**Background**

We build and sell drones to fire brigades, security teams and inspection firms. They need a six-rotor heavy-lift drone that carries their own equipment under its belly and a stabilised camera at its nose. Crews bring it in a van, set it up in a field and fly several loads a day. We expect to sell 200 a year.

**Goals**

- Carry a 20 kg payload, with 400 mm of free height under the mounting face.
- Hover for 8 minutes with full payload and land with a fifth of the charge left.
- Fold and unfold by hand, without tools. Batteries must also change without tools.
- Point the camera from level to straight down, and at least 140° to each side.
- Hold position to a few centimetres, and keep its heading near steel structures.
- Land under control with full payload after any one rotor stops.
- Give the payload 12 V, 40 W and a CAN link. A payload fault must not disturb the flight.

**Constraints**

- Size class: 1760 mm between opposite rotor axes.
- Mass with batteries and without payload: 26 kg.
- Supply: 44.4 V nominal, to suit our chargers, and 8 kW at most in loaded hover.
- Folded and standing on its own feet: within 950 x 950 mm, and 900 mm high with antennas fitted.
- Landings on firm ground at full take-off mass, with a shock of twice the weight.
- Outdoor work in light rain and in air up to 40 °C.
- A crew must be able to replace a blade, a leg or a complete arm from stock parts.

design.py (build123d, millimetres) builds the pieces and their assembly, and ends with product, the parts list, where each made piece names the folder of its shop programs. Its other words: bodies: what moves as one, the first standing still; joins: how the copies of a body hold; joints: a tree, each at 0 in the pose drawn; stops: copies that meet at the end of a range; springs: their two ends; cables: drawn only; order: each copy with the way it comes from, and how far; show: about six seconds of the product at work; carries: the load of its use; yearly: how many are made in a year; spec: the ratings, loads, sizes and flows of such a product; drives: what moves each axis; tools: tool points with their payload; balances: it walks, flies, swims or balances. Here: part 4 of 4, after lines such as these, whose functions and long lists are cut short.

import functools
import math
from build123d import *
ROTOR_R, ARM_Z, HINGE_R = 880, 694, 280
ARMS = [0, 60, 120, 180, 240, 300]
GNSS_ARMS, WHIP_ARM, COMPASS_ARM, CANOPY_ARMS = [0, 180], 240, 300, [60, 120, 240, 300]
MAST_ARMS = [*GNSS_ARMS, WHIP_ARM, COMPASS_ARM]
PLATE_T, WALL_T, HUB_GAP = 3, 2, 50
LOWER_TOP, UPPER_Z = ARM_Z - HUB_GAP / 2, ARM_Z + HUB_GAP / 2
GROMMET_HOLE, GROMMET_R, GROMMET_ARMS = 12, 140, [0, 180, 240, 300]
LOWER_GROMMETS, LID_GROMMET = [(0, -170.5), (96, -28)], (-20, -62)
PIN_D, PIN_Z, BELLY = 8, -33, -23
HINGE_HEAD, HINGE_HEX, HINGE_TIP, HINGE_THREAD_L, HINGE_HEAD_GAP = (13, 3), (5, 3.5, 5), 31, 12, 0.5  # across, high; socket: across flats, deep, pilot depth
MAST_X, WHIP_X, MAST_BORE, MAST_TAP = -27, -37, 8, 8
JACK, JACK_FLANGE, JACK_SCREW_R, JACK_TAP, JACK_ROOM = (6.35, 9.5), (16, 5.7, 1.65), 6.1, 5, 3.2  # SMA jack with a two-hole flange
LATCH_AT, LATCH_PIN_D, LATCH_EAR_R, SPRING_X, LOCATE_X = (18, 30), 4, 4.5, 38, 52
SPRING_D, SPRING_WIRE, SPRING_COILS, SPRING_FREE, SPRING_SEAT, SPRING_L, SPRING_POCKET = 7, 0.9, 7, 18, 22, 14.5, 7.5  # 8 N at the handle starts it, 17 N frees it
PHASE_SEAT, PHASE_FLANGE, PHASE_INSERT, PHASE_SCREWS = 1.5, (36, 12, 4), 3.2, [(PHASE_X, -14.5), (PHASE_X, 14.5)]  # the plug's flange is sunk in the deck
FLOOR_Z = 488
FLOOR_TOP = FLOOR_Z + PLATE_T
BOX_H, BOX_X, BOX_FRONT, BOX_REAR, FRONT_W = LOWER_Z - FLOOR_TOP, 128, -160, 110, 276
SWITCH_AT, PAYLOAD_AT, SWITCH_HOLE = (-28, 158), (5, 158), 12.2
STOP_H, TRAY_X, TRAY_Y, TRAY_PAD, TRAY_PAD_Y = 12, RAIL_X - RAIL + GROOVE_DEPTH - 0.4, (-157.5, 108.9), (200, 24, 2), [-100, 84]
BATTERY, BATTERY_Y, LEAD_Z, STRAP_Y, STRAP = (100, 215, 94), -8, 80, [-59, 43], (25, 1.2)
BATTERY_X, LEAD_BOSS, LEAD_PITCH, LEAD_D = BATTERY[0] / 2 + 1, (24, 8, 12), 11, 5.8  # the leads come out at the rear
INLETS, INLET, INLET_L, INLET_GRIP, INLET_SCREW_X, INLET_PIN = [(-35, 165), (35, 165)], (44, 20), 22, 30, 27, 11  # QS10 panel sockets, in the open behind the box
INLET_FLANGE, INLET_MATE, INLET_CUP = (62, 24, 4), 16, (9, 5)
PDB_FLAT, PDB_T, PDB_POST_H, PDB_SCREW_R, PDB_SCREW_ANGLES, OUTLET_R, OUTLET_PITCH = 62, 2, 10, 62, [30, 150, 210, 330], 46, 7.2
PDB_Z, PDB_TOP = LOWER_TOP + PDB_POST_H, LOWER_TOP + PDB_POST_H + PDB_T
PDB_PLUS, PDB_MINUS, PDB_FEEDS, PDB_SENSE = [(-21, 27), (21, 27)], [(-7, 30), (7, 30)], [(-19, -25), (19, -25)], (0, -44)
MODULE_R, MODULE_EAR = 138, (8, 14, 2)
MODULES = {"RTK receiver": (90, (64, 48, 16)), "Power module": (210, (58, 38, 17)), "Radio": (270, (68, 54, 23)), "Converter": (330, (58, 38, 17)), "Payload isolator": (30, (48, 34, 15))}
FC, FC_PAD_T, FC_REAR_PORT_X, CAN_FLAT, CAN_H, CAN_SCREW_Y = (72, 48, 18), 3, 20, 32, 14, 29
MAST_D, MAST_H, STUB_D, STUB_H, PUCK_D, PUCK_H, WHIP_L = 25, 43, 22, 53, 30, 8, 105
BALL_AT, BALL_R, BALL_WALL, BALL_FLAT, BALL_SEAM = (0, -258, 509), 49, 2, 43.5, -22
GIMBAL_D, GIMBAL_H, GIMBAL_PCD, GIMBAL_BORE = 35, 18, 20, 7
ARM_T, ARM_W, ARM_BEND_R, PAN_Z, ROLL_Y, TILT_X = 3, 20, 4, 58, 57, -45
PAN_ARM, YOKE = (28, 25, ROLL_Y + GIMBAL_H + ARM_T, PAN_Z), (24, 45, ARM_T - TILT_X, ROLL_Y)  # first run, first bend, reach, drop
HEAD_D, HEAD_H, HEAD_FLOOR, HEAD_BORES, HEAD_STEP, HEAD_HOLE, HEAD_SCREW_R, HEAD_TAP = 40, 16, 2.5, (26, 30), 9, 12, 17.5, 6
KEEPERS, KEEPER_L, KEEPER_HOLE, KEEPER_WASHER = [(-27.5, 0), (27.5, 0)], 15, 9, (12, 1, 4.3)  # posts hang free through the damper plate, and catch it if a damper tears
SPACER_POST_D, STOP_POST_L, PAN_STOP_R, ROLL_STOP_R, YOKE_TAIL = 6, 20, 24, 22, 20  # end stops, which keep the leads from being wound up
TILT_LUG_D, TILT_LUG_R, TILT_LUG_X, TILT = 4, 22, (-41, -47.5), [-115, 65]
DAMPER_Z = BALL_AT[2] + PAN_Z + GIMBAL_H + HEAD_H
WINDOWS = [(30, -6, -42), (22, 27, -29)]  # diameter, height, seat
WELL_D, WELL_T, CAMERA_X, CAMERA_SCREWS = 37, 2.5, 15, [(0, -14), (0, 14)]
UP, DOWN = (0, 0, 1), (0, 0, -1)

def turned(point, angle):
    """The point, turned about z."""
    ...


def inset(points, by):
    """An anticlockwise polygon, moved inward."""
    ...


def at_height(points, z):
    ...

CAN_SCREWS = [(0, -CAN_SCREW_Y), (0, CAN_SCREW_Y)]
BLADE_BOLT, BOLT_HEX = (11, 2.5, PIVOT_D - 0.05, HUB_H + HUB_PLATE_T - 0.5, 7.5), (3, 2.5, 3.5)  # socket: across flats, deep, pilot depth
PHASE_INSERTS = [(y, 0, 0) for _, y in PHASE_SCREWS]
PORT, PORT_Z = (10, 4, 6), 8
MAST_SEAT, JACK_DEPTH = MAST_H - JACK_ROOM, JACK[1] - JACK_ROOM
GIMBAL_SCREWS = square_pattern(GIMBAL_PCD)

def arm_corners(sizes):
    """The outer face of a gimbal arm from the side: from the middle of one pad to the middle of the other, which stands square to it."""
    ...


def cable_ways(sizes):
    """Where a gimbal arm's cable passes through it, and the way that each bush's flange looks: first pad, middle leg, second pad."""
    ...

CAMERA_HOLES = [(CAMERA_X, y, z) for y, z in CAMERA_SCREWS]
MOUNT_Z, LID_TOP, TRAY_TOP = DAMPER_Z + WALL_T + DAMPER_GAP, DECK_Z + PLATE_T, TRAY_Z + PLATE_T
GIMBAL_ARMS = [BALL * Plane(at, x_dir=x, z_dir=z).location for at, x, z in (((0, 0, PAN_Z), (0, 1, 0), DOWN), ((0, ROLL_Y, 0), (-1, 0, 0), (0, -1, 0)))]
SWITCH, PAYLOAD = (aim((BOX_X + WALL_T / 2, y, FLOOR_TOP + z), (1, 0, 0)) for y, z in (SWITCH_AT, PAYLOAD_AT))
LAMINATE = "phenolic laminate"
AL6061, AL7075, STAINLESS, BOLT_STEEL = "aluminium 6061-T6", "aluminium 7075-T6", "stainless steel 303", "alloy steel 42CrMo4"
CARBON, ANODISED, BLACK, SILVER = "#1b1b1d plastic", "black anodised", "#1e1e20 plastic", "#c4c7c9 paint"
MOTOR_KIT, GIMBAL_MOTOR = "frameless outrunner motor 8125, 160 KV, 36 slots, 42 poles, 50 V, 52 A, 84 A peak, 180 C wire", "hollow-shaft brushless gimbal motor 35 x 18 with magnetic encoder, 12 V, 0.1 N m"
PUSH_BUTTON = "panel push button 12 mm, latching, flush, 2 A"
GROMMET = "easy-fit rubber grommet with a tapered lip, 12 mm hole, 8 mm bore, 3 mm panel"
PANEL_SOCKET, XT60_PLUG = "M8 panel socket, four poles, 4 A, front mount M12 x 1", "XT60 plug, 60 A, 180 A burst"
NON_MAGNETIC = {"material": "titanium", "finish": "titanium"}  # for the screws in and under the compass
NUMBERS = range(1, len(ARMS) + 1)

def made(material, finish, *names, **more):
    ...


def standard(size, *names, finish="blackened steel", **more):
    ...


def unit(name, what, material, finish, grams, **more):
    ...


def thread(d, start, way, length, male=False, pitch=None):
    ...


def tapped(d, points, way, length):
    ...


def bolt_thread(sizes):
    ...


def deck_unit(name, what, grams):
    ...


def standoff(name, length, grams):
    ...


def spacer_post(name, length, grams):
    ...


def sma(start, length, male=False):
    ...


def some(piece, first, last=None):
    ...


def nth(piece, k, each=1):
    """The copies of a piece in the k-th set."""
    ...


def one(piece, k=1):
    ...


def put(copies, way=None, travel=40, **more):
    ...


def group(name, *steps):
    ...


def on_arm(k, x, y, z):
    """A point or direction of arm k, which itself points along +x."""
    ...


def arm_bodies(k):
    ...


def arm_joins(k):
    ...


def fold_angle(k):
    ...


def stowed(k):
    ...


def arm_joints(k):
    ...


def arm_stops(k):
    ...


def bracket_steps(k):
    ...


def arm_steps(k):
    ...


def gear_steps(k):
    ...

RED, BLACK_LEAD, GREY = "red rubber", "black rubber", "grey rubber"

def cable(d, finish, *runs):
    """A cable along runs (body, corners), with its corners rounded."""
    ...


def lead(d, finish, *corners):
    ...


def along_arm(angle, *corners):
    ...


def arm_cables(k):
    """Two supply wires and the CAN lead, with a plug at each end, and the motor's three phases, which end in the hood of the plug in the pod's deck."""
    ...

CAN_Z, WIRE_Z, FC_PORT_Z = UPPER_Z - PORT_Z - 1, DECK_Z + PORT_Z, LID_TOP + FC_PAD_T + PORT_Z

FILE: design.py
def can_port(side, out=0):
    return (CAN_FLAT + PORT[1] + out, 7 * side, CAN_Z)


def port(name, end, x, out=12):
    """A module's socket, and a point straight in front of it."""
    angle, size = MODULES[name]
    return along_arm(angle, *((MODULE_R + x, end * (size[0] / 2 + PORT[1] + step), WIRE_Z) for step in (0, out)))


def fc_port(side, y, out=12):
    return [(side * (FC[0] / 2 + PORT[1] + step), y, FC_PORT_Z) for step in (out, 0)]


def through_deck(angle, x, y, z):
    """Down through an arm's grommet, to that height."""
    return along_arm(angle, (GROMMET_R + x, y, WIRE_Z + 1), (GROMMET_R + x, y, z))


def up_mast(angle, to=MAST_SEAT - 5):
    return along_arm(angle, (HINGE_R + MAST_X, 0, ARM_Z + 11), (HINGE_R + MAST_X, 0, UPPER_Z + to))


def through_lid(x, y, z):
    return [(LID_GROMMET[0] + x, LID_GROMMET[1] + y, height) for height in (z, FC_PORT_Z)]


def battery_cables(s):
    (x, y), lie, rear = INLETS[s > 0], TRAY_TOP + TRAY_PAD[2] + LEAD_Z, BATTERY_Y + BATTERY[1] / 2 + LEAD_BOSS[1]
    for finish, side, (u, v) in ((RED, s, PDB_PLUS[s > 0]), (BLACK_LEAD, -s, PDB_MINUS[s > 0])):
        out, pin = s * BATTERY_X + side * LEAD_PITCH / 2, x + side * INLET_PIN
        yield lead(LEAD_D, finish, (out, rear, lie), (out, rear + 10, lie), (pin, y, lie), (pin, y, LOWER_TOP - INLET_L - INLET_GRIP))
        yield lead(LEAD_D, finish, (pin, y, LOWER_TOP + INLET_FLANGE[2] + INLET_CUP[1]), (pin, y, ARM_Z + 7), (u, v, ARM_Z + 7), (u, v, PDB_TOP))


def gimbal_run(sizes, place, aside):
    """Out of one motor, along the arm's inner face, through its middle and into the next motor."""
    outer = arm_corners(sizes)
    inside, outside = inset(outer, ARM_T + 2.6), inset(outer, -2.6)
    middle, slope = Vector(outer[1][0] + outer[2][0], outer[2][1]) / 2, Vector(*turned((1, 0), sizes[1]))
    cross = [middle + Vector(-slope.Y, slope.X) * off for off in (ARM_T + 2.6, -2.6)]
    corners = [(0, -4), (0, ARM_T + 2.6), inside[1], *((p.X, p.Y) for p in cross), outside[2], (outer[3][0] + 2.6, outer[3][1]), (outer[3][0] - ARM_T - 4, outer[3][1])]
    return [tuple((place * Pos(x, aside, z)).position) for x, z in corners]


def hub_cables():
    (bx, by, bz), (gx, gy), (sx, sy), head = BALL_AT, *LOWER_GROMMETS, DAMPER_Z - HEAD_H + HEAD_STEP
    coax, low, mid, motor = ARM_Z + 11, ARM_Z + 3, ARM_Z + 7, bz + PAN_Z + GIMBAL_H

    def to_gimbal(x):
        return [(gx + x, gy, low), (gx + x, gy, DAMPER_Z + 7), (bx + x, by + 5, DAMPER_Z + 7), (bx + x, by + 5, head + 5)]
    py, pz, rear_port = PAYLOAD_AT[0], FLOOR_TOP + PAYLOAD_AT[1], FC[1] / 2 + PORT[1]
    return [*battery_cables(-1), *battery_cables(1),
            lead(3, RED, (*PDB_FEEDS[0], PDB_TOP), (*PDB_FEEDS[0], low + 3), *along_arm(240, (85, 14, low + 3)), *through_deck(240, -1, -2, low + 3)[::-1], *port("Power module", 1, -8)[::-1]),
            lead(3, RED, (*PDB_FEEDS[1], PDB_TOP), (*PDB_FEEDS[1], low + 3), *through_deck(300, -2, 1, low + 3)[::-1], *port("Converter", -1, -8)[::-1]),
            lead(2, RED, *port("Power module", -1, -8), *fc_port(-1, 0)),
            lead(2, RED, *port("Power module", -1, 8, 20), (-120, 90, WIRE_Z + 6), *port("RTK receiver", 1, -12, 18)[::-1]),
            lead(2, RED, *port("Converter", -1, 8), *port("Radio", 1, 16)[::-1]),
            lead(2, GREY, *port("Radio", -1, -16), (-58, -60, FC_PORT_Z), *fc_port(-1, -14, 18)),
            lead(2, GREY, *port("RTK receiver", -1, -12, 18), *fc_port(1, 14, 14)),
            lead(2, BLACK_LEAD, *port("RTK receiver", -1, 12, 40), *along_arm(30, (172, 32, WIRE_Z), (172, -32, WIRE_Z)), *through_deck(0, 2.2, 0, coax), *up_mast(0)),
            lead(2, BLACK_LEAD, *port("RTK receiver", 1, 12, 40), *through_deck(180, 0, 0, coax), *up_mast(180)),
            lead(2, BLACK_LEAD, *port("Radio", -1, 0), *through_deck(240, -1, 2, coax), *up_mast(240)),
            lead(2, BLACK_LEAD, *port("Radio", -1, 16), *through_deck(240, 2.2, 0, mid), *along_arm(240, (205, 11, mid), (HINGE_R + WHIP_X, 0, ARM_Z - 5), (HINGE_R + WHIP_X, 0, ARM_Z + BELLY + 5))),
            lead(2, GREY, *along_arm(COMPASS_ARM, can_port(1), can_port(1, 30), (140, 12, coax + 2), (175, 0, coax)), *up_mast(COMPASS_ARM, MAST_H)),
            lead(2, GREY, *along_arm(240, can_port(1), can_port(1, 12)), *through_lid(-2, 0, CAN_Z), (52, LID_GROMMET[1] - 6, FC_PORT_Z + 4), *fc_port(1, -14)),
            lead(2, GREY, (*PDB_SENSE, PDB_TOP), (*PDB_SENSE, PDB_TOP + 8), *through_lid(1, 2, mid), (-44, -40, FC_PORT_Z), (-66, -40, FC_PORT_Z + 4), *fc_port(-1, 14, 26)),
            lead(2, GREY, (BOX_X - 22, sy, FLOOR_TOP + SWITCH_AT[1]), (sx, sy - 1.5, FLOOR_TOP + SWITCH_AT[1]), (sx, sy - 1.5, mid), (40, -52, mid - 3), *through_lid(1, -2, mid - 3), (60, -60, FC_PORT_Z), *fc_port(1, 0, 20)),
            lead(2, RED, *port("Converter", 1, -8, 8), *port("Payload isolator", -1, -8, 8)[::-1]),
            lead(2, GREY, *((FC_REAR_PORT_X, rear_port + out, FC_PORT_Z) for out in (0, 12)), (56, 76, FC_PORT_Z + 4), *port("Payload isolator", 1, -8, 14)[::-1]),
            lead(3, GREY, *port("Payload isolator", -1, 8), *through_deck(0, -1.2, 0, low), (sx, sy + 1.3, low), (sx, sy + 1.3, pz), (sx, py, pz), (BOX_X - 15, py, pz)),
            lead(2, GREY, *port("Radio", 1, 0), *through_deck(300, 2.2, 0, low), *to_gimbal(-1.2)),
            lead(2, RED, *port("Converter", 1, 8, 10), (128, -22, WIRE_Z + 6), (92, -56, WIRE_Z + 12), (76, -84, WIRE_Z + 12), *through_deck(300, -0.5, -2.4, mid), *to_gimbal(1.2)),
            lead(1.2, BLACK_LEAD, (bx + 5, by, head), (bx + 5, by, motor)),
            cable(1.2, BLACK_LEAD, ("frame", [(bx - 1.3, by, head), (bx - 1.3, by, motor - 4)]), ("pan", [*gimbal_run(PAN_ARM, GIMBAL_ARMS[0], -1.3), (bx - GIMBAL_BORE / 2, by + ROLL_Y + 8, bz)])),
            *(cable(1.2, finish, ("frame", [(bx + off, by, head), (bx + off, by, motor - 4)]), ("pan", gimbal_run(PAN_ARM, GIMBAL_ARMS[0], off)), ("roll", gimbal_run(YOKE, GIMBAL_ARMS[1], off)), end)
              for finish, off, end in ((BLACK_LEAD, 1.3, ("roll", [(TILT_X + 10, by, bz + GIMBAL_BORE / 2)])), (GREY, 0, ("tilt", [(TILT_X + GIMBAL_H - 4, by, bz), (-CAMERA_X, by, bz)]))))]


LEFT, RIGHT, FRONT, REAR = (-1, 0, 0), (1, 0, 0), (0, -1, 0), (0, 1, 0)
PAN_STOP = round(180 - 2 * math.degrees(math.asin(SPACER_POST_D / 2 / PAN_STOP_R)), 1)
ROLL_STOP = round(math.degrees(math.acos((ARM_W + SPACER_POST_D) / 2 / ROLL_STOP_R)), 1)
# Name, what carries it, axis, range, and the two that meet at its ends
GIMBAL_AXES = [("pan", "frame", UP, [-PAN_STOP, PAN_STOP], ["Stop post-2", "Stop post-1"]), ("roll", "pan", REAR, [-ROLL_STOP, ROLL_STOP], ["Roll yoke-1", "Stop post-3"]),
               ("tilt", "roll", LEFT, TILT, ["Camera shell-1", "Roll yoke-1"])]
SPIN = 1440


def gimbal_motor(k):
    return [one("Gimbal stator", k), one("Gimbal rotor", k)]


def bush_steps(k, sizes):
    turn = Location((0, 0, 0), GIMBAL_ARMS[k - 1].orientation)
    return [put(bush, [round(v, 4) for v in (turn * Pos(*way)).position], 10) for bush, (_, way) in zip(nth("Cable bush", k, 3), cable_ways(sizes))]


def rotors(angle):
    return {f"rotor {k}": angle for k in NUMBERS}


product = {
    "name": "Six-rotor heavy-lift drone, 1760 mm wheelbase",
    "yearly": 200,
    "pieces": {
        **made(LAMINATE, CARBON, "Lower plate", "Upper plate", "Deck lid", "Hub wall", "Box floor", "Box side left", "Box side right", "Box front", "Box door",
               "Battery tray", "Shelf", "Damper plate"),
        **made(AL7075, ANODISED, "Hinge bracket", "Hinge socket", "Latch", "Bell", "Propeller hub", "Hub plate", "Blade tang"),
        **made(AL6061, ANODISED, "Hub post", "Pod top", "Pod bottom", "Motor base", "Bearing spacer", "Floor bearer", "Leg socket", "Leg gusset", "Skid tee", "Box post", "Door post", "Shelf hanger",
               "Gimbal mount", "Gimbal head", "Antenna mast"),
        **made("carbon fibre", CARBON, "Arm tube", "Leg", "Skid"),
        **made("acetal (POM)", BLACK, "Tray rail"),
        **made("aluminium 5052-H32", "anodised aluminium", "Pan arm", "Roll yoke"),
        **made(BOLT_STEEL, "zinc steel", "Hinge pin", threads=[thread(8, (0, 0, -HINGE_TIP), UP, HINGE_THREAD_L, True)]),
        **made(BOLT_STEEL, "zinc steel", "Blade bolt", threads=bolt_thread(BLADE_BOLT)),
        **made(STAINLESS, "stainless steel", "Motor shaft", "Blade bush"),
        **made("stainless steel 304", "stainless steel", "Latch spring"),
        **made("ASA", "#2f78e0 plastic", "Canopy"),
        **made("PA6-GF30", BLACK, "Blade CW", "Blade CCW"),
        **made("PA12", SILVER, "Camera shell", "Camera front", "Side cap"),
        **made("foam", "#262626 rubber", "Controller pad", "Damping pad", "Battery pad", "Skid sleeve", "Pod gasket"),
        **made("rubber EPDM", "black rubber", "Cable grommet", "Canopy pad"),
        **made("FR4", "green", "Motor controller", "Distribution board"),
        **standard("ISO7380 M4x10", "Bracket screw", "Gusset screw", "Box screw", "Shelf screw", finish="stainless steel"),
        **standard("ISO7380 M4x16", "Leg socket screw", finish="stainless steel"), **standard("ISO7380 M4x25", "Door post screw", finish="stainless steel"),
        **standard("ISO7380 M4x8", "Motor screw", "Clip screw"), **standard("ISO7380 M4x30", "Propeller screw", finish="stainless steel"),
        **standard("ISO7380 M5x10", "Shaft screw"), **standard("ISO7380 M3x12", "Hub post screw"), **standard("ISO7380 M3x5", "Skid screw"),
        **standard("ISO7380 M3x8", "Bearer screw", "Stop screw", "Board post screw", "Module screw", "Stop post screw"), **standard("ISO7380 M3x6", "Controller screw", "Socket screw", "Board screw", "Keeper screw"),
        **standard("ISO7380 M2.5x6", "Head screw", "Gimbal stator screw", "Gimbal rotor screw", "Camera screw", "Jack screw"), **standard("ISO7380 M2.5x4", "Phase plug screw"),
        **standard("ISO7380 M2.5x12", "Compass screw", **NON_MAGNETIC), **standard("ISO4762 M3x12", "Mast screw", **NON_MAGNETIC),
        **standard("ISO4762 M4x12", "Arm pinch screw"), **standard("ISO4762 M4x8", "Mount screw"), **standard("ISO4762 M3x10", "Pod clamp screw", "Leg pinch screw"), **standard("ISO4762 M3x16", "Pod screw"),
        **standard("ISO7380 M3x20", "Tray screw"), **standard("ISO4762 M3x20", "Saddle screw"), **standard("TAPPING 2.2x9.5", "Shell screw"), **standard("ISO7040 M5", "Blade nut", finish="zinc steel"),
        **standard("ISO7040 M8", "Hinge nut"), **standard("ISO7089 M8", "Hinge washer"),  # black zinc flake, like the disc springs
        **standard("ISO2338 4x22", "Latch pin", finish="stainless steel"), **standard("ISO2338 4x8", "Mount pin", "Locating pin", finish="stainless steel"),
        **standard("CLINCH M3", "Module nut", finish="zinc steel"), **standard("CLINCH M4", "Clip nut", finish="zinc steel"),  # the broaching kind, for laminate
        **standard("BEARING 6001", "Bearing outer ring", "Bearing inner ring", finish="steel"),
        **unit("Wave washer", "wave spring washer for bearing 6001, 27.6 x 23 x 0.3, 40 N", "spring steel", "bright steel", 0.431, flexible=True),
        **unit("Payload socket", PANEL_SOCKET, "nickel brass", "nickel", 8, threads=[thread(12, (0, 0, 0), DOWN, 10, True, 1)]),
        **unit("Payload nut", PANEL_SOCKET, "nickel brass", "nickel", 1.1, threads=[thread(12, (0, 0, -WALL_T), DOWN, 3, pitch=1)]),
        **unit("Arming switch", PUSH_BUTTON, "stainless steel 304", "stainless steel", 5, threads=[thread(12, (0, 0, 0), DOWN, 12, True, 0.75)]),
        **unit("Arming button", PUSH_BUTTON, "stainless steel 304", "stainless steel", 0.8), **unit("Switch nut", PUSH_BUTTON, "nickel brass", "nickel", 1.1, threads=[thread(12, (0, 0, -WALL_T), DOWN, 3, pitch=0.75)]),
        **unit("Thumb screw", "knurled thumb screw M3 x 10, with collar, head 12 x 7.5", STAINLESS, "blackened steel", 3.7, threads=[thread(3, (0, 0, 0), DOWN, 10, True)]),
        **unit("Hinge bush", "flanged composite bush 8 x 10 x 7.5, flange 15, steel-backed PTFE, 250 MPa", "steel, bronze and PTFE", "zinc steel", 2.2),
        **unit("Plain bush", "wrapped composite bush 8 x 10 x 12", "mild steel strip with sintered bronze and PTFE lining", "zinc steel", 2.54),
        **unit("Friction washer", "friction washer 10.2 x 16 x 1.5, resin-bonded aramid fibre, friction 0.35", "friction lining", "#3a332c plastic", 0.33),
        **unit("Disc spring", "disc spring DIN 2093 A, 16 x 8.2 x 0.9, 1010 N", "spring steel 51CrV4", "blackened steel", 1.05),
        **unit("Blade washer", "large ptfe washer M6, 6.4 x 18 x 1.6", "PTFE", "white plastic", 0.78),
        **unit("Shaft washer", "large or penny washer ISO7093 M5, 15 x 1, zinc steel", "mild steel S235", "zinc steel", 1.2),
        **standoff("Battery stop", STOP_H, 2.11), **standoff("Board post", PDB_POST_H, 1.76), **spacer_post("Stop post", STOP_POST_L, 1.2), **spacer_post("Keeper post", KEEPER_L, 0.9),
        **unit("Keeper washer", "large or penny washer ISO7093 M4, 12 x 1, zinc steel", "mild steel S235", "zinc steel", 0.77),
        **unit("Grommet", GROMMET, "rubber", "black rubber", 0.9, flexible=True), **unit("Cable clip", "nylon P-clip 8 mm, 10 wide, M4, black", "pa6", "black plastic", 0.75, flexible=True),
        **unit("Cable bush", "flanged plain bush 5 x 7 x 5, flange 11, plastic", "filled pa6 with solid lubricant", "dark grey plastic", 0.22),
        **unit("Blanking plug", "ribbed push-in plug for an 8 mm hole, head 11", "HDPE", BLACK, 0.4),
        **unit("Gap pad", "self-adhesive thermal gap pad 38 x 20 x 1, 6 W/mK", "acrylic rubber", "grey rubber", 2.2),
        **unit("Edge trim", "EPDM U edge trim 4.4 x 6 for a 2 mm panel, cut to length", "rubber EPDM", "black rubber", 4.3),
        **unit("Stator", MOTOR_KIT, "copper on silicon steel", "copper", 400), **unit("Magnet ring", MOTOR_KIT, "steel ring with neodymium magnets", ANODISED, 155),
        **unit("Battery", "lithium polymer pack 12S 44.4 V 15 Ah 25C in a hard case, with 200 A fuse, protection board and thermistor", "lithium pouch cells", "dark grey plastic", 4125),
        **unit("Battery strap", "hook-and-loop battery strap 25 x 800, with buckle", "webbing", "black fabric", 18, flexible=True),
        **unit("Battery socket", "QS10 panel socket with brass M3 inserts, 180 A, 400 A burst", "PA6", BLACK, 45, threads=tapped(3, [(-INLET_SCREW_X, 0, 0), (INLET_SCREW_X, 0, 0)], UP, INLET_FLANGE[2])),
        **unit("Battery plug", "QS10-S anti-spark plug with sheath, 180 A, 400 A burst", "PA6", BLACK, 45),
        **unit("Arm socket", "XT60 board socket, right angle, 60 A, 180 A burst", "PA6", "yellow plastic", 4), **unit("Arm plug", XT60_PLUG, "PA6", "yellow plastic", 3.5),
        **unit("Pod socket", "XT60 board socket with pins, right angle, 60 A, 180 A burst", "PA6", "yellow plastic", 4), **unit("Pod plug", XT60_PLUG, "PA6", "yellow plastic", 3.5),
        **unit("Phase socket", "three-pole board socket, upright, 4 mm contacts, 60 A, 120 A burst", "PA6", "yellow plastic", 5),
        **unit("Phase plug", "three-pole right-angle panel plug, 4 mm contacts, potted hood, sealed flange with blind M2.5 inserts, 60 A, 120 A burst", "PA6", "yellow plastic", 9,
               threads=tapped(2.5, PHASE_INSERTS, UP, PHASE_INSERT)),
        **deck_unit("RTK receiver", "dual-antenna RTK receiver, four constellations, 5 V 2 W", 60), **deck_unit("Power module", "dual 5 V 5 A power module, 60 V in, with current input", 45),
        **deck_unit("Radio", "2.4 and 5.8 GHz video and control radio with fan, 12 V 8 W", 95), **deck_unit("Converter", "DC converter 60 V to 12 V 8 A", 60),
        **deck_unit("Payload isolator", "isolated CAN repeater, 60 V fault-proof, with a 12 V 4 A electronic fuse", 35),
        **unit("Flight controller", "flight controller with gyroscopes, accelerometers, barometer and two CAN buses, 5 V 3 W", "aluminium case", "dark grey paint", 85),
        **unit("CAN hub", "active CAN hub, 12 ports, each with its own transceiver and terminator, 5 V", "ABS", BLACK, 35, threads=tapped(3, at_height(CAN_SCREWS, 0), DOWN, 6)),
        **unit("GNSS antenna", "active helical GNSS antenna 22 x 53, L1 and L2 (1.6 and 1.2 GHz), SMA plug", "ASA", BLACK, 18, threads=sma(0, JACK_DEPTH)),
        **unit("Radio antenna", "omnidirectional stub antenna 22 x 53, 2.4 and 5.8 GHz, 50 ohm, 5 W, SMA plug", "ASA", BLACK, 18, threads=sma(0, JACK_DEPTH)),
        **unit("Compass", "CAN compass 30 x 8 with a locating peg, 5 V, on a lead with a JST GH plug", "ASA", BLACK, 12),
        **unit("Antenna jack", "SMA jack, two-hole flange, on a 2 mm coaxial pigtail with an MMCX plug", "brass", "brass", 3, threads=sma(JACK_ROOM, JACK_DEPTH, True)),
        **unit("Whip antenna", "whip antenna 102 mm, 2.4 and 5.8 GHz, 50 ohm, 5 W, SMA plug", "TPE", BLACK, 11, threads=sma(0, JACK_DEPTH)),
        **unit("Damper", "silicone gimbal damper 13 x 9 for 7 mm holes", "silicone", "blue rubber", 1.2, flexible=True),
        **unit("Gimbal controller", "three-axis gimbal controller, 30 mm round, 12 V 1.5 A", "FR4", "green", 5),
        **unit("Gimbal stator", GIMBAL_MOTOR, "aluminium, copper and steel", SILVER, 27, threads=tapped(2.5, at_height(GIMBAL_SCREWS, 0), UP, 4.2)),
        **unit("Gimbal rotor", GIMBAL_MOTOR, "aluminium and steel", SILVER, 20, threads=tapped(2.5, at_height(GIMBAL_SCREWS, GIMBAL_H), DOWN, 4.2)),
        **unit("Camera module", "4K zoom and thermal camera block with inertial sensor, 12 V 5 W", "aluminium and glass", BLACK, 130, threads=tapped(2.5, CAMERA_HOLES, LEFT, 5)),
        **unit("Zoom window", "coated glass window 30 x 2", "glass", "#3fae86 plastic", 3.5), **unit("Thermal window", "coated germanium window 22 x 2", "glass", "#3fae86 plastic", 4)},
    "bodies": {"frame": ["Lower plate-1"], "button": ["Arming button-1"], **{name: copies for k in NUMBERS for name, copies in arm_bodies(k).items()},
               "pan": ["Gimbal rotor-1", *nth("Gimbal rotor screw", 1, 4), "Pan arm-1", *nth("Cable bush", 1, 3), *some("Stop post", 2, 3), *some("Stop post screw", 2, 3), "Gimbal stator-2", *nth("Gimbal stator screw", 2, 4)],
               "roll": ["Gimbal rotor-2", *nth("Gimbal rotor screw", 2, 4), "Roll yoke-1", *nth("Cable bush", 2, 3), "Gimbal stator-3", *nth("Gimbal stator screw", 3, 4)],
               "tilt": ["Gimbal rotor-3", *nth("Gimbal rotor screw", 3, 4), "Camera shell-1", "Camera front-1", "Side cap-1", "Camera module-1", *some("Camera screw", 1, 2), *some("Shell screw", 1, 4),
                        "Zoom window-1", "Thermal window-1"]},
    # Every screw in a metal thread, but the thumb screws, has a patch of thread locker
    "joins": [*(join for k in NUMBERS for join in arm_joins(k)),
              *([one("Leg", n), one(piece, n), "clamp"] for n in range(1, 5) for piece in ("Leg socket", "Skid tee")),
              *([one(piece, n), one("Skid", (n + 1) // 2), "glue"] for n in range(1, 5) for piece in ("Skid tee", "Skid sleeve")),
              *([pad, one("Hinge bracket", ARMS.index(a) + 1), "glue"] for n, a in enumerate(CANOPY_ARMS, 1) for pad in nth("Canopy pad", n, 2)),
              *([one("Battery plug", n), one("Battery socket", n), "press"] for n in (1, 2)),  # held by their sprung contacts
              *([strap, piece, "tie"] for strap in some("Battery strap", 1, 2) for piece in ("Battery tray-1", *some("Battery", 1, 2))),  # drawn tight through its buckle
              *([grommet, plate, "snap"] for grommet, plate in zip(some("Grommet", 1, 7), ["Lower plate-1"] * 2 + ["Upper plate-1"] * 4 + ["Deck lid-1"])),
              *([damper, plate, "snap"] for damper in some("Damper", 1, 4) for plate in ("Damper plate-1", "Gimbal mount-1")),
              *([pad, "Battery tray-1", "glue"] for pad in some("Battery pad", 1, 2)), ["Battery pad-3", "Box front-1", "glue"], *([trim, "Box door-1", "glue"] for trim in some("Edge trim", 1, 2)),
              *([one("Blanking plug", n), one("Hinge bracket", ARMS.index(a) + 1), "press"] for n, a in enumerate((a for a in ARMS if a not in MAST_ARMS), 1)),
              ["Damping pad-1", "Deck lid-1", "glue"], ["Flight controller-1", "Damping pad-1", "glue"], ["Mount pin-1", "Gimbal mount-1", "press"], ["Controller pad-1", "Damper plate-1", "glue"],
              *([nut, "Upper plate-1", "press"] for nut in some("Module nut", 1, 10)), *([bush, arm, "press"] for n, arm in enumerate(("Pan arm-1", "Roll yoke-1"), 1) for bush in nth("Cable bush", n, 3)),
              ["Side cap-1", "Camera shell-1", "snap"], ["Zoom window-1", "Camera front-1", "glue"], ["Thermal window-1", "Camera front-1", "glue"]],
    "joints": [*(joint for k in NUMBERS for joint in arm_joints(k)),
               *({"name": name, "type": "hinge", "on": on, "moves": name, "at": list(BALL_AT), "axis": list(axis), "range": span} for name, on, axis, span, _ in GIMBAL_AXES),
               {"name": "arming", "type": "slide", "on": "frame", "moves": "button", "at": list(SWITCH.position), "axis": list(LEFT), "range": [0, 1.5]}],
    "stops": [*(stop for k in NUMBERS for stop in arm_stops(k)), *({"joint": name, "at": at, "between": pair} for name, _, _, span, pair in GIMBAL_AXES for at in span)],
    "springs": [{"copy": one("Latch spring", k), "from": [f"arm {k}", on_arm(k, HINGE_R + SPRING_X, 0, ARM_Z + SPRING_SEAT)], "to": [f"latch {k}", on_arm(k, HINGE_R + SPRING_X, 0, ARM_Z + SPRING_SEAT + SPRING_L)]} for k in NUMBERS],
    "drives": [*({"joint": f"rotor {k}", "by": [one("Stator", k), one("Magnet ring", k)], "rated": 3.1, "peak": 5, "speed": 5800 * 6} for k in NUMBERS),
               *({"joint": axis[0], "by": gimbal_motor(k), "rated": 0.1, "peak": 0.2, "speed": 240} for k, axis in enumerate(GIMBAL_AXES, 1))],
    "tools": [{"on": "Box floor-1", "at": [0, 0, FLOOR_Z], "payload_kg": 20}, {"on": "Zoom window-1", "at": [0, BALL_AT[1] + WINDOWS[0][2], BALL_AT[2] + WINDOWS[0][1]], "payload_kg": 0}],
    "balances": True,
    # 44.4 V from two packs, 180 A in loaded hover (200 A at 40 V) and 480 A for seconds: 8 AWG leads, a 180 A anti-spark plug for each pack, the distribution board's shunts, six XT60 outlets
    # Each motor gives 2.5 N m and 1130 W at the shaft in hover with the full payload, at 86 % with its controller and leads: 30 A from the supply and 42 A in its phases; 80 A and 77 A peak
    # Its controller has an XT60 plug on two 12 AWG wires, a terminated CAN lead to a port of its own on the hub, and a plug for the three phases; it estimates the rotor's angle, and there is no brake
    # 12 V 8 A from the converter, fused on the distribution board: radio with its fan; gimbal controller, and from it, by multi-core leads in the hollow shafts, three motors with their encoders and the camera, whose video goes to the radio
    # The payload's socket hangs on the isolator alone, by one lead of four cores: 12 V from the converter, limited to 4 A, and the flight controller's second CAN bus, which no motor shares
    # 5 V 5 A from the power module, fused likewise: RTK receiver and flight controller, and through this the CAN hub and compass; the shunts' lead goes to its current input
    # Stop: the arming button on the flight controller's safety input enables the controllers over CAN; they shut down without it or without signal. The battery plugs isolate all
    # Each arm's three leads share a braided sleeve across the fold, the antennas' and the compass's leads wear one through the brackets, and each feed is drawn as one lead of two cores
    "cables": [*(c for k in NUMBERS for c in arm_cables(k)), *hub_cables()],
    "order": [
        put("Lower plate-1"), put(some("Grommet", 1, 2), UP), put(some("Clip nut", 1, 6) + some("Leg socket", 1, 4), DOWN), put(some("Leg gusset", 1, 4), UP), put(some("Leg socket screw", 1, 16), UP),
        put(some("Hub post", 1, 6) + some("Board post", 1, 4) + some("Battery socket", 1, 2), UP), put(some("Hub post screw", 1, 6) + some("Board post screw", 1, 4) + some("Socket screw", 1, 4), DOWN),
        put(some("Box post", 1, 4) + some("Door post", 1, 4) + ["Shelf hanger-1"], DOWN), put(some("Box screw", 1, 8) + some("Shelf screw", 1, 2), UP),
        *(step for k in NUMBERS for step in bracket_steps(k)), put(some("Bracket screw", 1, 24), DOWN),

        group("distribution", put("Distribution board-1"), put(some("Arm socket", 1, 6), UP)), put("@distribution", UP, 60), put(some("Board screw", 1, 4), UP),
        *(put(one("Arm plug", k), path=[on_arm(k, 12, 0, 0), [0, 0, 60]]) for k in NUMBERS), put(some("Cable clip", 1, 6), UP), put(some("Clip screw", 1, 6), UP), put(some("Hub wall", 1, 6), UP, 60),
        group("deck", put("Upper plate-1"), put(some("Grommet", 3, 6), UP), put(some("Module nut", 1, 10) + ["CAN hub-1"], DOWN), put(some("Module screw", 11, 12), UP)),
        put("@deck", UP), put(some("Bracket screw", 25, 48) + some("Gusset screw", 1, 8), UP), put([one(name) for name in MODULES], UP), put(some("Module screw", 1, 10), UP),
        group("box front", put("Box front-1"), put("Battery pad-3", REAR)),
        group("box walls", put("Box side right-1"), put(["Arming switch-1", "Arming button-1"], RIGHT), put("Payload socket-1", RIGHT), put(["Switch nut-1", "Payload nut-1"], LEFT), put("@box front", FRONT),
              put("Box side left-1", REAR)), put("@box walls", DOWN, 200),
        group("floor", put("Box floor-1"), put(some("Floor bearer", 1, 2), UP), put(some("Bearer screw", 1, 2), DOWN), put(some("Tray rail", 1, 2), UP), put(some("Tray screw", 1, 4), UP)),
        put("@floor", DOWN, 60), put(some("Box screw", 9, 12) + some("Door post screw", 1, 4), DOWN),
        *(step for k in (1, 2) for step in gear_steps(k)),
        *(step for k in NUMBERS for step in arm_steps(k)),
        group("camera front", put("Camera front-1"), put(["Zoom window-1", "Thermal window-1"], FRONT)),
        group("camera", put("Camera shell-1"), put(gimbal_motor(3), LEFT), put(nth("Gimbal rotor screw", 3, 4), RIGHT, 70), put("Camera module-1", FRONT, 70), put(some("Camera screw", 1, 2), RIGHT),
              put("@camera front", FRONT), put(some("Shell screw", 1, 4), FRONT), put("Side cap-1", RIGHT)),
        group("yoke", put("Roll yoke-1"), *bush_steps(2, YOKE), put(gimbal_motor(2), REAR), put(nth("Gimbal rotor screw", 2, 4), FRONT), put("@camera", RIGHT, 100), put(nth("Gimbal stator screw", 3, 4), LEFT)),
        group("gimbal", put("Pan arm-1"), *bush_steps(1, PAN_ARM), put("Stop post-2", UP), put("Stop post screw-2", DOWN, 20), put("Stop post-3", FRONT, 20), put("Stop post screw-3", REAR),
              put(gimbal_motor(1), UP), put(nth("Gimbal rotor screw", 1, 4), DOWN), put("Gimbal head-1", UP), put(nth("Gimbal stator screw", 1, 4), UP), put("Gimbal controller-1", UP),
              group("damper plate", put("Damper plate-1"), put(["Controller pad-1", "Stop post-1"], DOWN), put("Stop post screw-1", UP)),
              put("@damper plate", UP), put(some("Head screw", 1, 3), UP), put(some("Damper", 1, 4), UP), put("Gimbal mount-1", UP), put("Mount pin-1", UP),
              put(some("Keeper post", 1, 2), DOWN), put(some("Keeper screw", 1, 2), UP), put(some("Keeper washer", 1, 2), DOWN), put(some("Keeper screw", 3, 4), DOWN),
              put("@yoke", FRONT, 120), put(nth("Gimbal stator screw", 2, 4), REAR)),
        put("Shelf-1", DOWN), put(some("Shelf screw", 3, 4), DOWN), put("@gimbal", DOWN, 60), put("Mount screw-1", UP),
        put(some("Antenna mast", 1, 4) + some("Blanking plug", 1, 2), UP), put(some("Mast screw", 1, 8), UP, 60), put(some("Antenna jack", 1, 3) + ["Compass-1"], UP), put("Antenna jack-4", DOWN),
        put(some("Jack screw", 1, 6) + some("Compass screw", 1, 2), UP), put(some("Jack screw", 7, 8), DOWN), put(some("GNSS antenna", 1, 2) + ["Radio antenna-1"], UP), put("Whip antenna-1", DOWN),
        group("lid", put("Deck lid-1"), put("Grommet-7", UP), put("Damping pad-1", UP), put("Flight controller-1", UP)), put("@lid", UP), put(some("Hub post screw", 7, 12), UP),
        *(put(nth("Canopy pad", n, 2), turned(RIGHT, a)) for n, a in enumerate(CANOPY_ARMS, 1)), put("Canopy-1", UP, 130),
        *(put(nth("Thumb screw", n, 2), turned(RIGHT, a), 15) for n, a in enumerate(CANOPY_ARMS, 1)),
        group("packs", put("Battery tray-1"), put(some("Battery stop", 1, 4) + some("Battery pad", 1, 2), UP), put(some("Stop screw", 1, 4), DOWN), put(some("Battery", 1, 2), UP),
              put(some("Battery strap", 1, 2), in_place="threaded")),
        put("@packs", REAR, 300), group("door", put("Box door-1"), put(some("Edge trim", 1, 2), UP, 100)), put("@door", path=[[0, 38, 0], [0, 0, -100]]), put(some("Thumb screw", 9, 12), REAR),
        put(some("Battery plug", 1, 2), DOWN, INLET_MATE + 2)],
    "show": [{"move": {**rotors(SPIN), "pan": 90, "tilt": -45, "roll": 35}, "seconds": 1.5, "steady": True}, {"move": {**rotors(2 * SPIN), "pan": -90, "tilt": -90, "roll": -35}, "seconds": 1.5, "steady": True},
             {"move": {**rotors(3 * SPIN), "pan": 0, "tilt": 0, "roll": 0}, "seconds": 1.5, "steady": True},
             {"move": {joint: at for k in NUMBERS for joint, at in stowed(k).items()}, "seconds": 0.8}, {"move": {f"fold {k}": fold_angle(k) for k in NUMBERS}, "seconds": 1.2}],
    "carries": [{"on": some("Floor bearer", 1, 2), "newtons": 200}],
    "spec": {"grams": 26000, "volts": 44.4, "watts": 8000},
}
